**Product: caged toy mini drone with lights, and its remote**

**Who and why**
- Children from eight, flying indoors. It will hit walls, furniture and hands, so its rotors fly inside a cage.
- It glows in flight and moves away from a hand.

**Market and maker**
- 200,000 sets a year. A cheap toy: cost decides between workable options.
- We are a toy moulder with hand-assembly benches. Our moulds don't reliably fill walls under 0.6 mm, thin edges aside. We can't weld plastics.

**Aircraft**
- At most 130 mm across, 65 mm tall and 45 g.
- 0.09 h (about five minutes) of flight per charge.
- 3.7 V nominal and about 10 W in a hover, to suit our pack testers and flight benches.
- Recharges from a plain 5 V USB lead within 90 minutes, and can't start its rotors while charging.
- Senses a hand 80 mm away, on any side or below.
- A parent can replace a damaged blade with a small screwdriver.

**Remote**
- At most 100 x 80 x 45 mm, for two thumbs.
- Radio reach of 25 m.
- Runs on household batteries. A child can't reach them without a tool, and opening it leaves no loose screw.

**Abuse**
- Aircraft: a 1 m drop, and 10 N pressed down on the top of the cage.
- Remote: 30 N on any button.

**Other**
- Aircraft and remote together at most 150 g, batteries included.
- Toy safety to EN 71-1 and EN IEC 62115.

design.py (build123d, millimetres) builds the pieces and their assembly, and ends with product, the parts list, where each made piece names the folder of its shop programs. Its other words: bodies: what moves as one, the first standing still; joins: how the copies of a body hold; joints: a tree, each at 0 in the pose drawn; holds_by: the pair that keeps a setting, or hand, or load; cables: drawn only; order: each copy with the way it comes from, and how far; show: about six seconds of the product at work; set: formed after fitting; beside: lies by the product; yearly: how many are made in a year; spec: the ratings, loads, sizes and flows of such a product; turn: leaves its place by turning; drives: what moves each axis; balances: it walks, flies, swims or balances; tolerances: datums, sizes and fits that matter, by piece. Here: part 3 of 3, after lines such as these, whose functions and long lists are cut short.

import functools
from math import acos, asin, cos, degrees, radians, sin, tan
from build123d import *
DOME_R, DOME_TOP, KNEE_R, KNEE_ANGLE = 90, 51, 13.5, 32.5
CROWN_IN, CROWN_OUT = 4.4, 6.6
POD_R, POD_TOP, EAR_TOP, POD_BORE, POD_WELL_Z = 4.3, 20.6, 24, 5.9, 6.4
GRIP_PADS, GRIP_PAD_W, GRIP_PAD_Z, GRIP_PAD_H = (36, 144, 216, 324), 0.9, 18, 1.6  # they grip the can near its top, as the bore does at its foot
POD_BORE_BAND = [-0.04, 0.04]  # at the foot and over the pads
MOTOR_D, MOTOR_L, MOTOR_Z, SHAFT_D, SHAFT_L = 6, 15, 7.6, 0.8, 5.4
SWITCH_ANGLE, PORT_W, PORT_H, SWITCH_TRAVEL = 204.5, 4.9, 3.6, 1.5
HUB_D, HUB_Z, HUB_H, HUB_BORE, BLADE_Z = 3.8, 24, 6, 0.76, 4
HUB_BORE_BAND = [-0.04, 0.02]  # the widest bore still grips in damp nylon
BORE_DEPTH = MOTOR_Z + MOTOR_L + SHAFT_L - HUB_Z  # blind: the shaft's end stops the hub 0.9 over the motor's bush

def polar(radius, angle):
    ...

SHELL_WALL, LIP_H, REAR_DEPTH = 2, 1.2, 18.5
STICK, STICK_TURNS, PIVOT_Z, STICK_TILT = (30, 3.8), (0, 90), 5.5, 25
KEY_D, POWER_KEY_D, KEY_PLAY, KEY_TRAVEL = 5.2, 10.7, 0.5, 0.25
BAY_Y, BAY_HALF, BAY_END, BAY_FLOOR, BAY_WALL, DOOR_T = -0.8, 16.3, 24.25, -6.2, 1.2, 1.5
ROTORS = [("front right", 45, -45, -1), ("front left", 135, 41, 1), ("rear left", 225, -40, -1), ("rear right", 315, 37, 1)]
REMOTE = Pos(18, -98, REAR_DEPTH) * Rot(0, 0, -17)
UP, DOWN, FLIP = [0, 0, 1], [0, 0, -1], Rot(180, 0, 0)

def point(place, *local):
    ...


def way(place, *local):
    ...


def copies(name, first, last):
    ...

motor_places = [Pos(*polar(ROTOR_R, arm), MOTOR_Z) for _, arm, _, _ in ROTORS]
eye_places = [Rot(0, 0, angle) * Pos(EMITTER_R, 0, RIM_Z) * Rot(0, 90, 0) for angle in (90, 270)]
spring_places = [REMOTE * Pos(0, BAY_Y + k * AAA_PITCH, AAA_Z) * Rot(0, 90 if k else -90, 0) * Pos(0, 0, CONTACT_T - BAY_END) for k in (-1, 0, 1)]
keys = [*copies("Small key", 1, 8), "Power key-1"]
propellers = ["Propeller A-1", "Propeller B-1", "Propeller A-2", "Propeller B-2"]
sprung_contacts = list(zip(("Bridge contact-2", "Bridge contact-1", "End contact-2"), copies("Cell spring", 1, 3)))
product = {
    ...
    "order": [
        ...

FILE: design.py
        {"group": "flight electronics", "steps": [
            {"put": ["Flight board-1"]},
            {"put": ["Power switch-1", "Power switch slider-1"], "from": DOWN, "travel": 10},
            {"put": ["Charging socket-1", "Infrared receiver-1"], "from": DOWN, "travel": 10},
            {"put": ["Infrared receiver-2"], "from": UP, "travel": 10},
            *[{"put": [f"@sleeved emitter {k}"], "from": DOWN, "travel": 10} for k in (3, 4, 5)],
            {"put": ["Battery socket-1", "Battery plug-1"], "from": DOWN, "travel": 10}]},
        {"put": ["@flight electronics"], "from": UP, "travel": 25},
        {"group": "canopy", "steps": [
            {"put": ["Body cover-1"]},
            {"put": ["Light cone-1"], "from": UP, "travel": 15},
            {"put": copies("Screw", 5, 6), "from": UP, "travel": 35},
            {"put": ["Barometer foam-1"], "from": DOWN, "travel": 12}]},
        {"put": ["@canopy"], "from": UP, "travel": 25},
        {"put": copies("Screw", 1, 4), "from": UP, "travel": 20},
        {"put": propellers, "from": UP, "travel": 15},
        {"group": "dome", "steps": [
            {"put": ["Upper cage-1"]},
            *[{"put": [f"Eye ring-{k}"], "from": way(place, 0, 0, -1), "travel": 5} for k, place in enumerate(eye_places, 1)]]},
        {"put": ["@dome"], "from": UP, "travel": 40},
        {"put": copies("Screw", 7, 10), "from": DOWN, "travel": 12},
        {"group": "remote electronics", "steps": [
            {"put": ["Remote board-1"]},
            *[{"put": [f"Key switch-{k}", f"Key plunger-{k}"], "from": UP, "travel": 15} for k in range(1, 10)],
            *[{"put": [f"Shoulder switch-{k}", f"Shoulder plunger-{k}"], "from": DOWN, "travel": 10} for k in (1, 2)],
            *[{"put": [f"Stick module-{k}", f"Stick yoke-{k}", f"Stick stem-{k}"], "from": UP, "travel": 15} for k in (1, 2)],
            {"put": copies("Stick cap", 1, 2), "from": UP, "travel": 15}]},
        {"group": "remote front", "steps": [
            {"put": ["Remote front shell-1"]},
            {"put": keys, "from": DOWN, "travel": 15},
            {"put": ["@remote electronics"], "from": DOWN, "travel": 30},
            {"put": copies("Remote screw", 5, 6), "from": DOWN, "travel": 12}]},
        *[{"group": f"sprung contact {k}", "steps": [{"put": [plate]}, {"put": [spring], "from": way(place, 0, 0, 1), "travel": 5}]}
          for k, ((plate, spring), place) in enumerate(zip(sprung_contacts, spring_places), 1)],
        {"group": "remote", "steps": [
            {"put": ["Remote rear shell-1"]},
            *[{"put": [plate], "from": DOWN, "travel": 18} for plate in ("End contact-1", *(f"@sprung contact {k}" for k in (1, 2, 3)))],
            {"put": copies("Shoulder key", 1, 2), "from": UP, "travel": 12},
            {"put": ["@remote front"], "from": UP, "travel": 15},
            {"put": copies("Remote screw", 1, 4), "from": DOWN, "travel": 25},
            {"put": copies("Remote cell", 1, 3), "from": DOWN, "travel": 18},
            {"put": ["Remote door-1"], "turn": {"at": point(REMOTE, -BAY_END - BAY_WALL, 0, DOOR_T - REAR_DEPTH), "axis": way(REMOTE, 0, 1, 0), "angle": 8},
             "path": [way(REMOTE, 1.7, 0, -0.24), [0, 0, -10]]},
            {"put": ["Door screw-1"], "from": DOWN, "travel": 10}]},
        {"put": ["@remote"], "from": UP, "travel": 40},
    ],
    "show": [
        {"move": {"power switch": SWITCH_TRAVEL, "power key": KEY_TRAVEL}, "seconds": 0.5},
        {"light": True, "move": {"power key": 0}, "seconds": 0.5},
        {"move": {"throttle stick": STICK_TILT, **{f"{name} rotor": hand * 720 for name, _, _, hand in ROTORS}}, "seconds": 1.5},
        {"move": {"roll stick": STICK_TILT, "pitch stick": -STICK_TILT, **{f"{name} rotor": hand * 2160 for name, _, _, hand in ROTORS}}, "seconds": 1.3, "steady": True},
        {"move": {"pitch stick": 0, "yaw stick": -STICK_TILT, **{f"{name} rotor": hand * 3600 for name, _, _, hand in ROTORS}}, "seconds": 1.3, "steady": True},
        {"move": {"throttle stick": 0, "roll stick": 0, "yaw stick": 0, **{f"{name} rotor": hand * 4680 for name, _, _, hand in ROTORS}}, "seconds": 1, "steady": True},
    ],
    # the core pins of the motors' seats and the propellers' bores are ground to size after the first shots
    "tolerances": {
        "Lower cage": {"features": [{"at": point(place, *polar(POD_BORE / 2, arm + turn), z + 0.5 - MOTOR_Z), "size": POD_BORE_BAND}
                                    for (_, arm, _, _), place in zip(ROTORS, motor_places) for turn, z in ((0, MOTOR_Z), (GRIP_PADS[0], GRIP_PAD_Z))]},
        **{name: {"features": [{"at": [0, 0, BORE_DEPTH / 2], "d": HUB_BORE, "size": HUB_BORE_BAND}]} for name in ("Propeller A", "Propeller B")},
    },
    "spec": {"grams": 118, "volts": 3.7, "watts": 10, "run_hours": 0.09, "drop_mm": 1000, "use": "toy",
             "loads": [{"on": "Upper cage-1", "newtons": 10, "way": DOWN, "at": [CROWN_OUT, 0, DOME_TOP]}, {"joint": "power key", "newtons": 30}, {"joint": "right shoulder key", "newtons": 30}]},
}
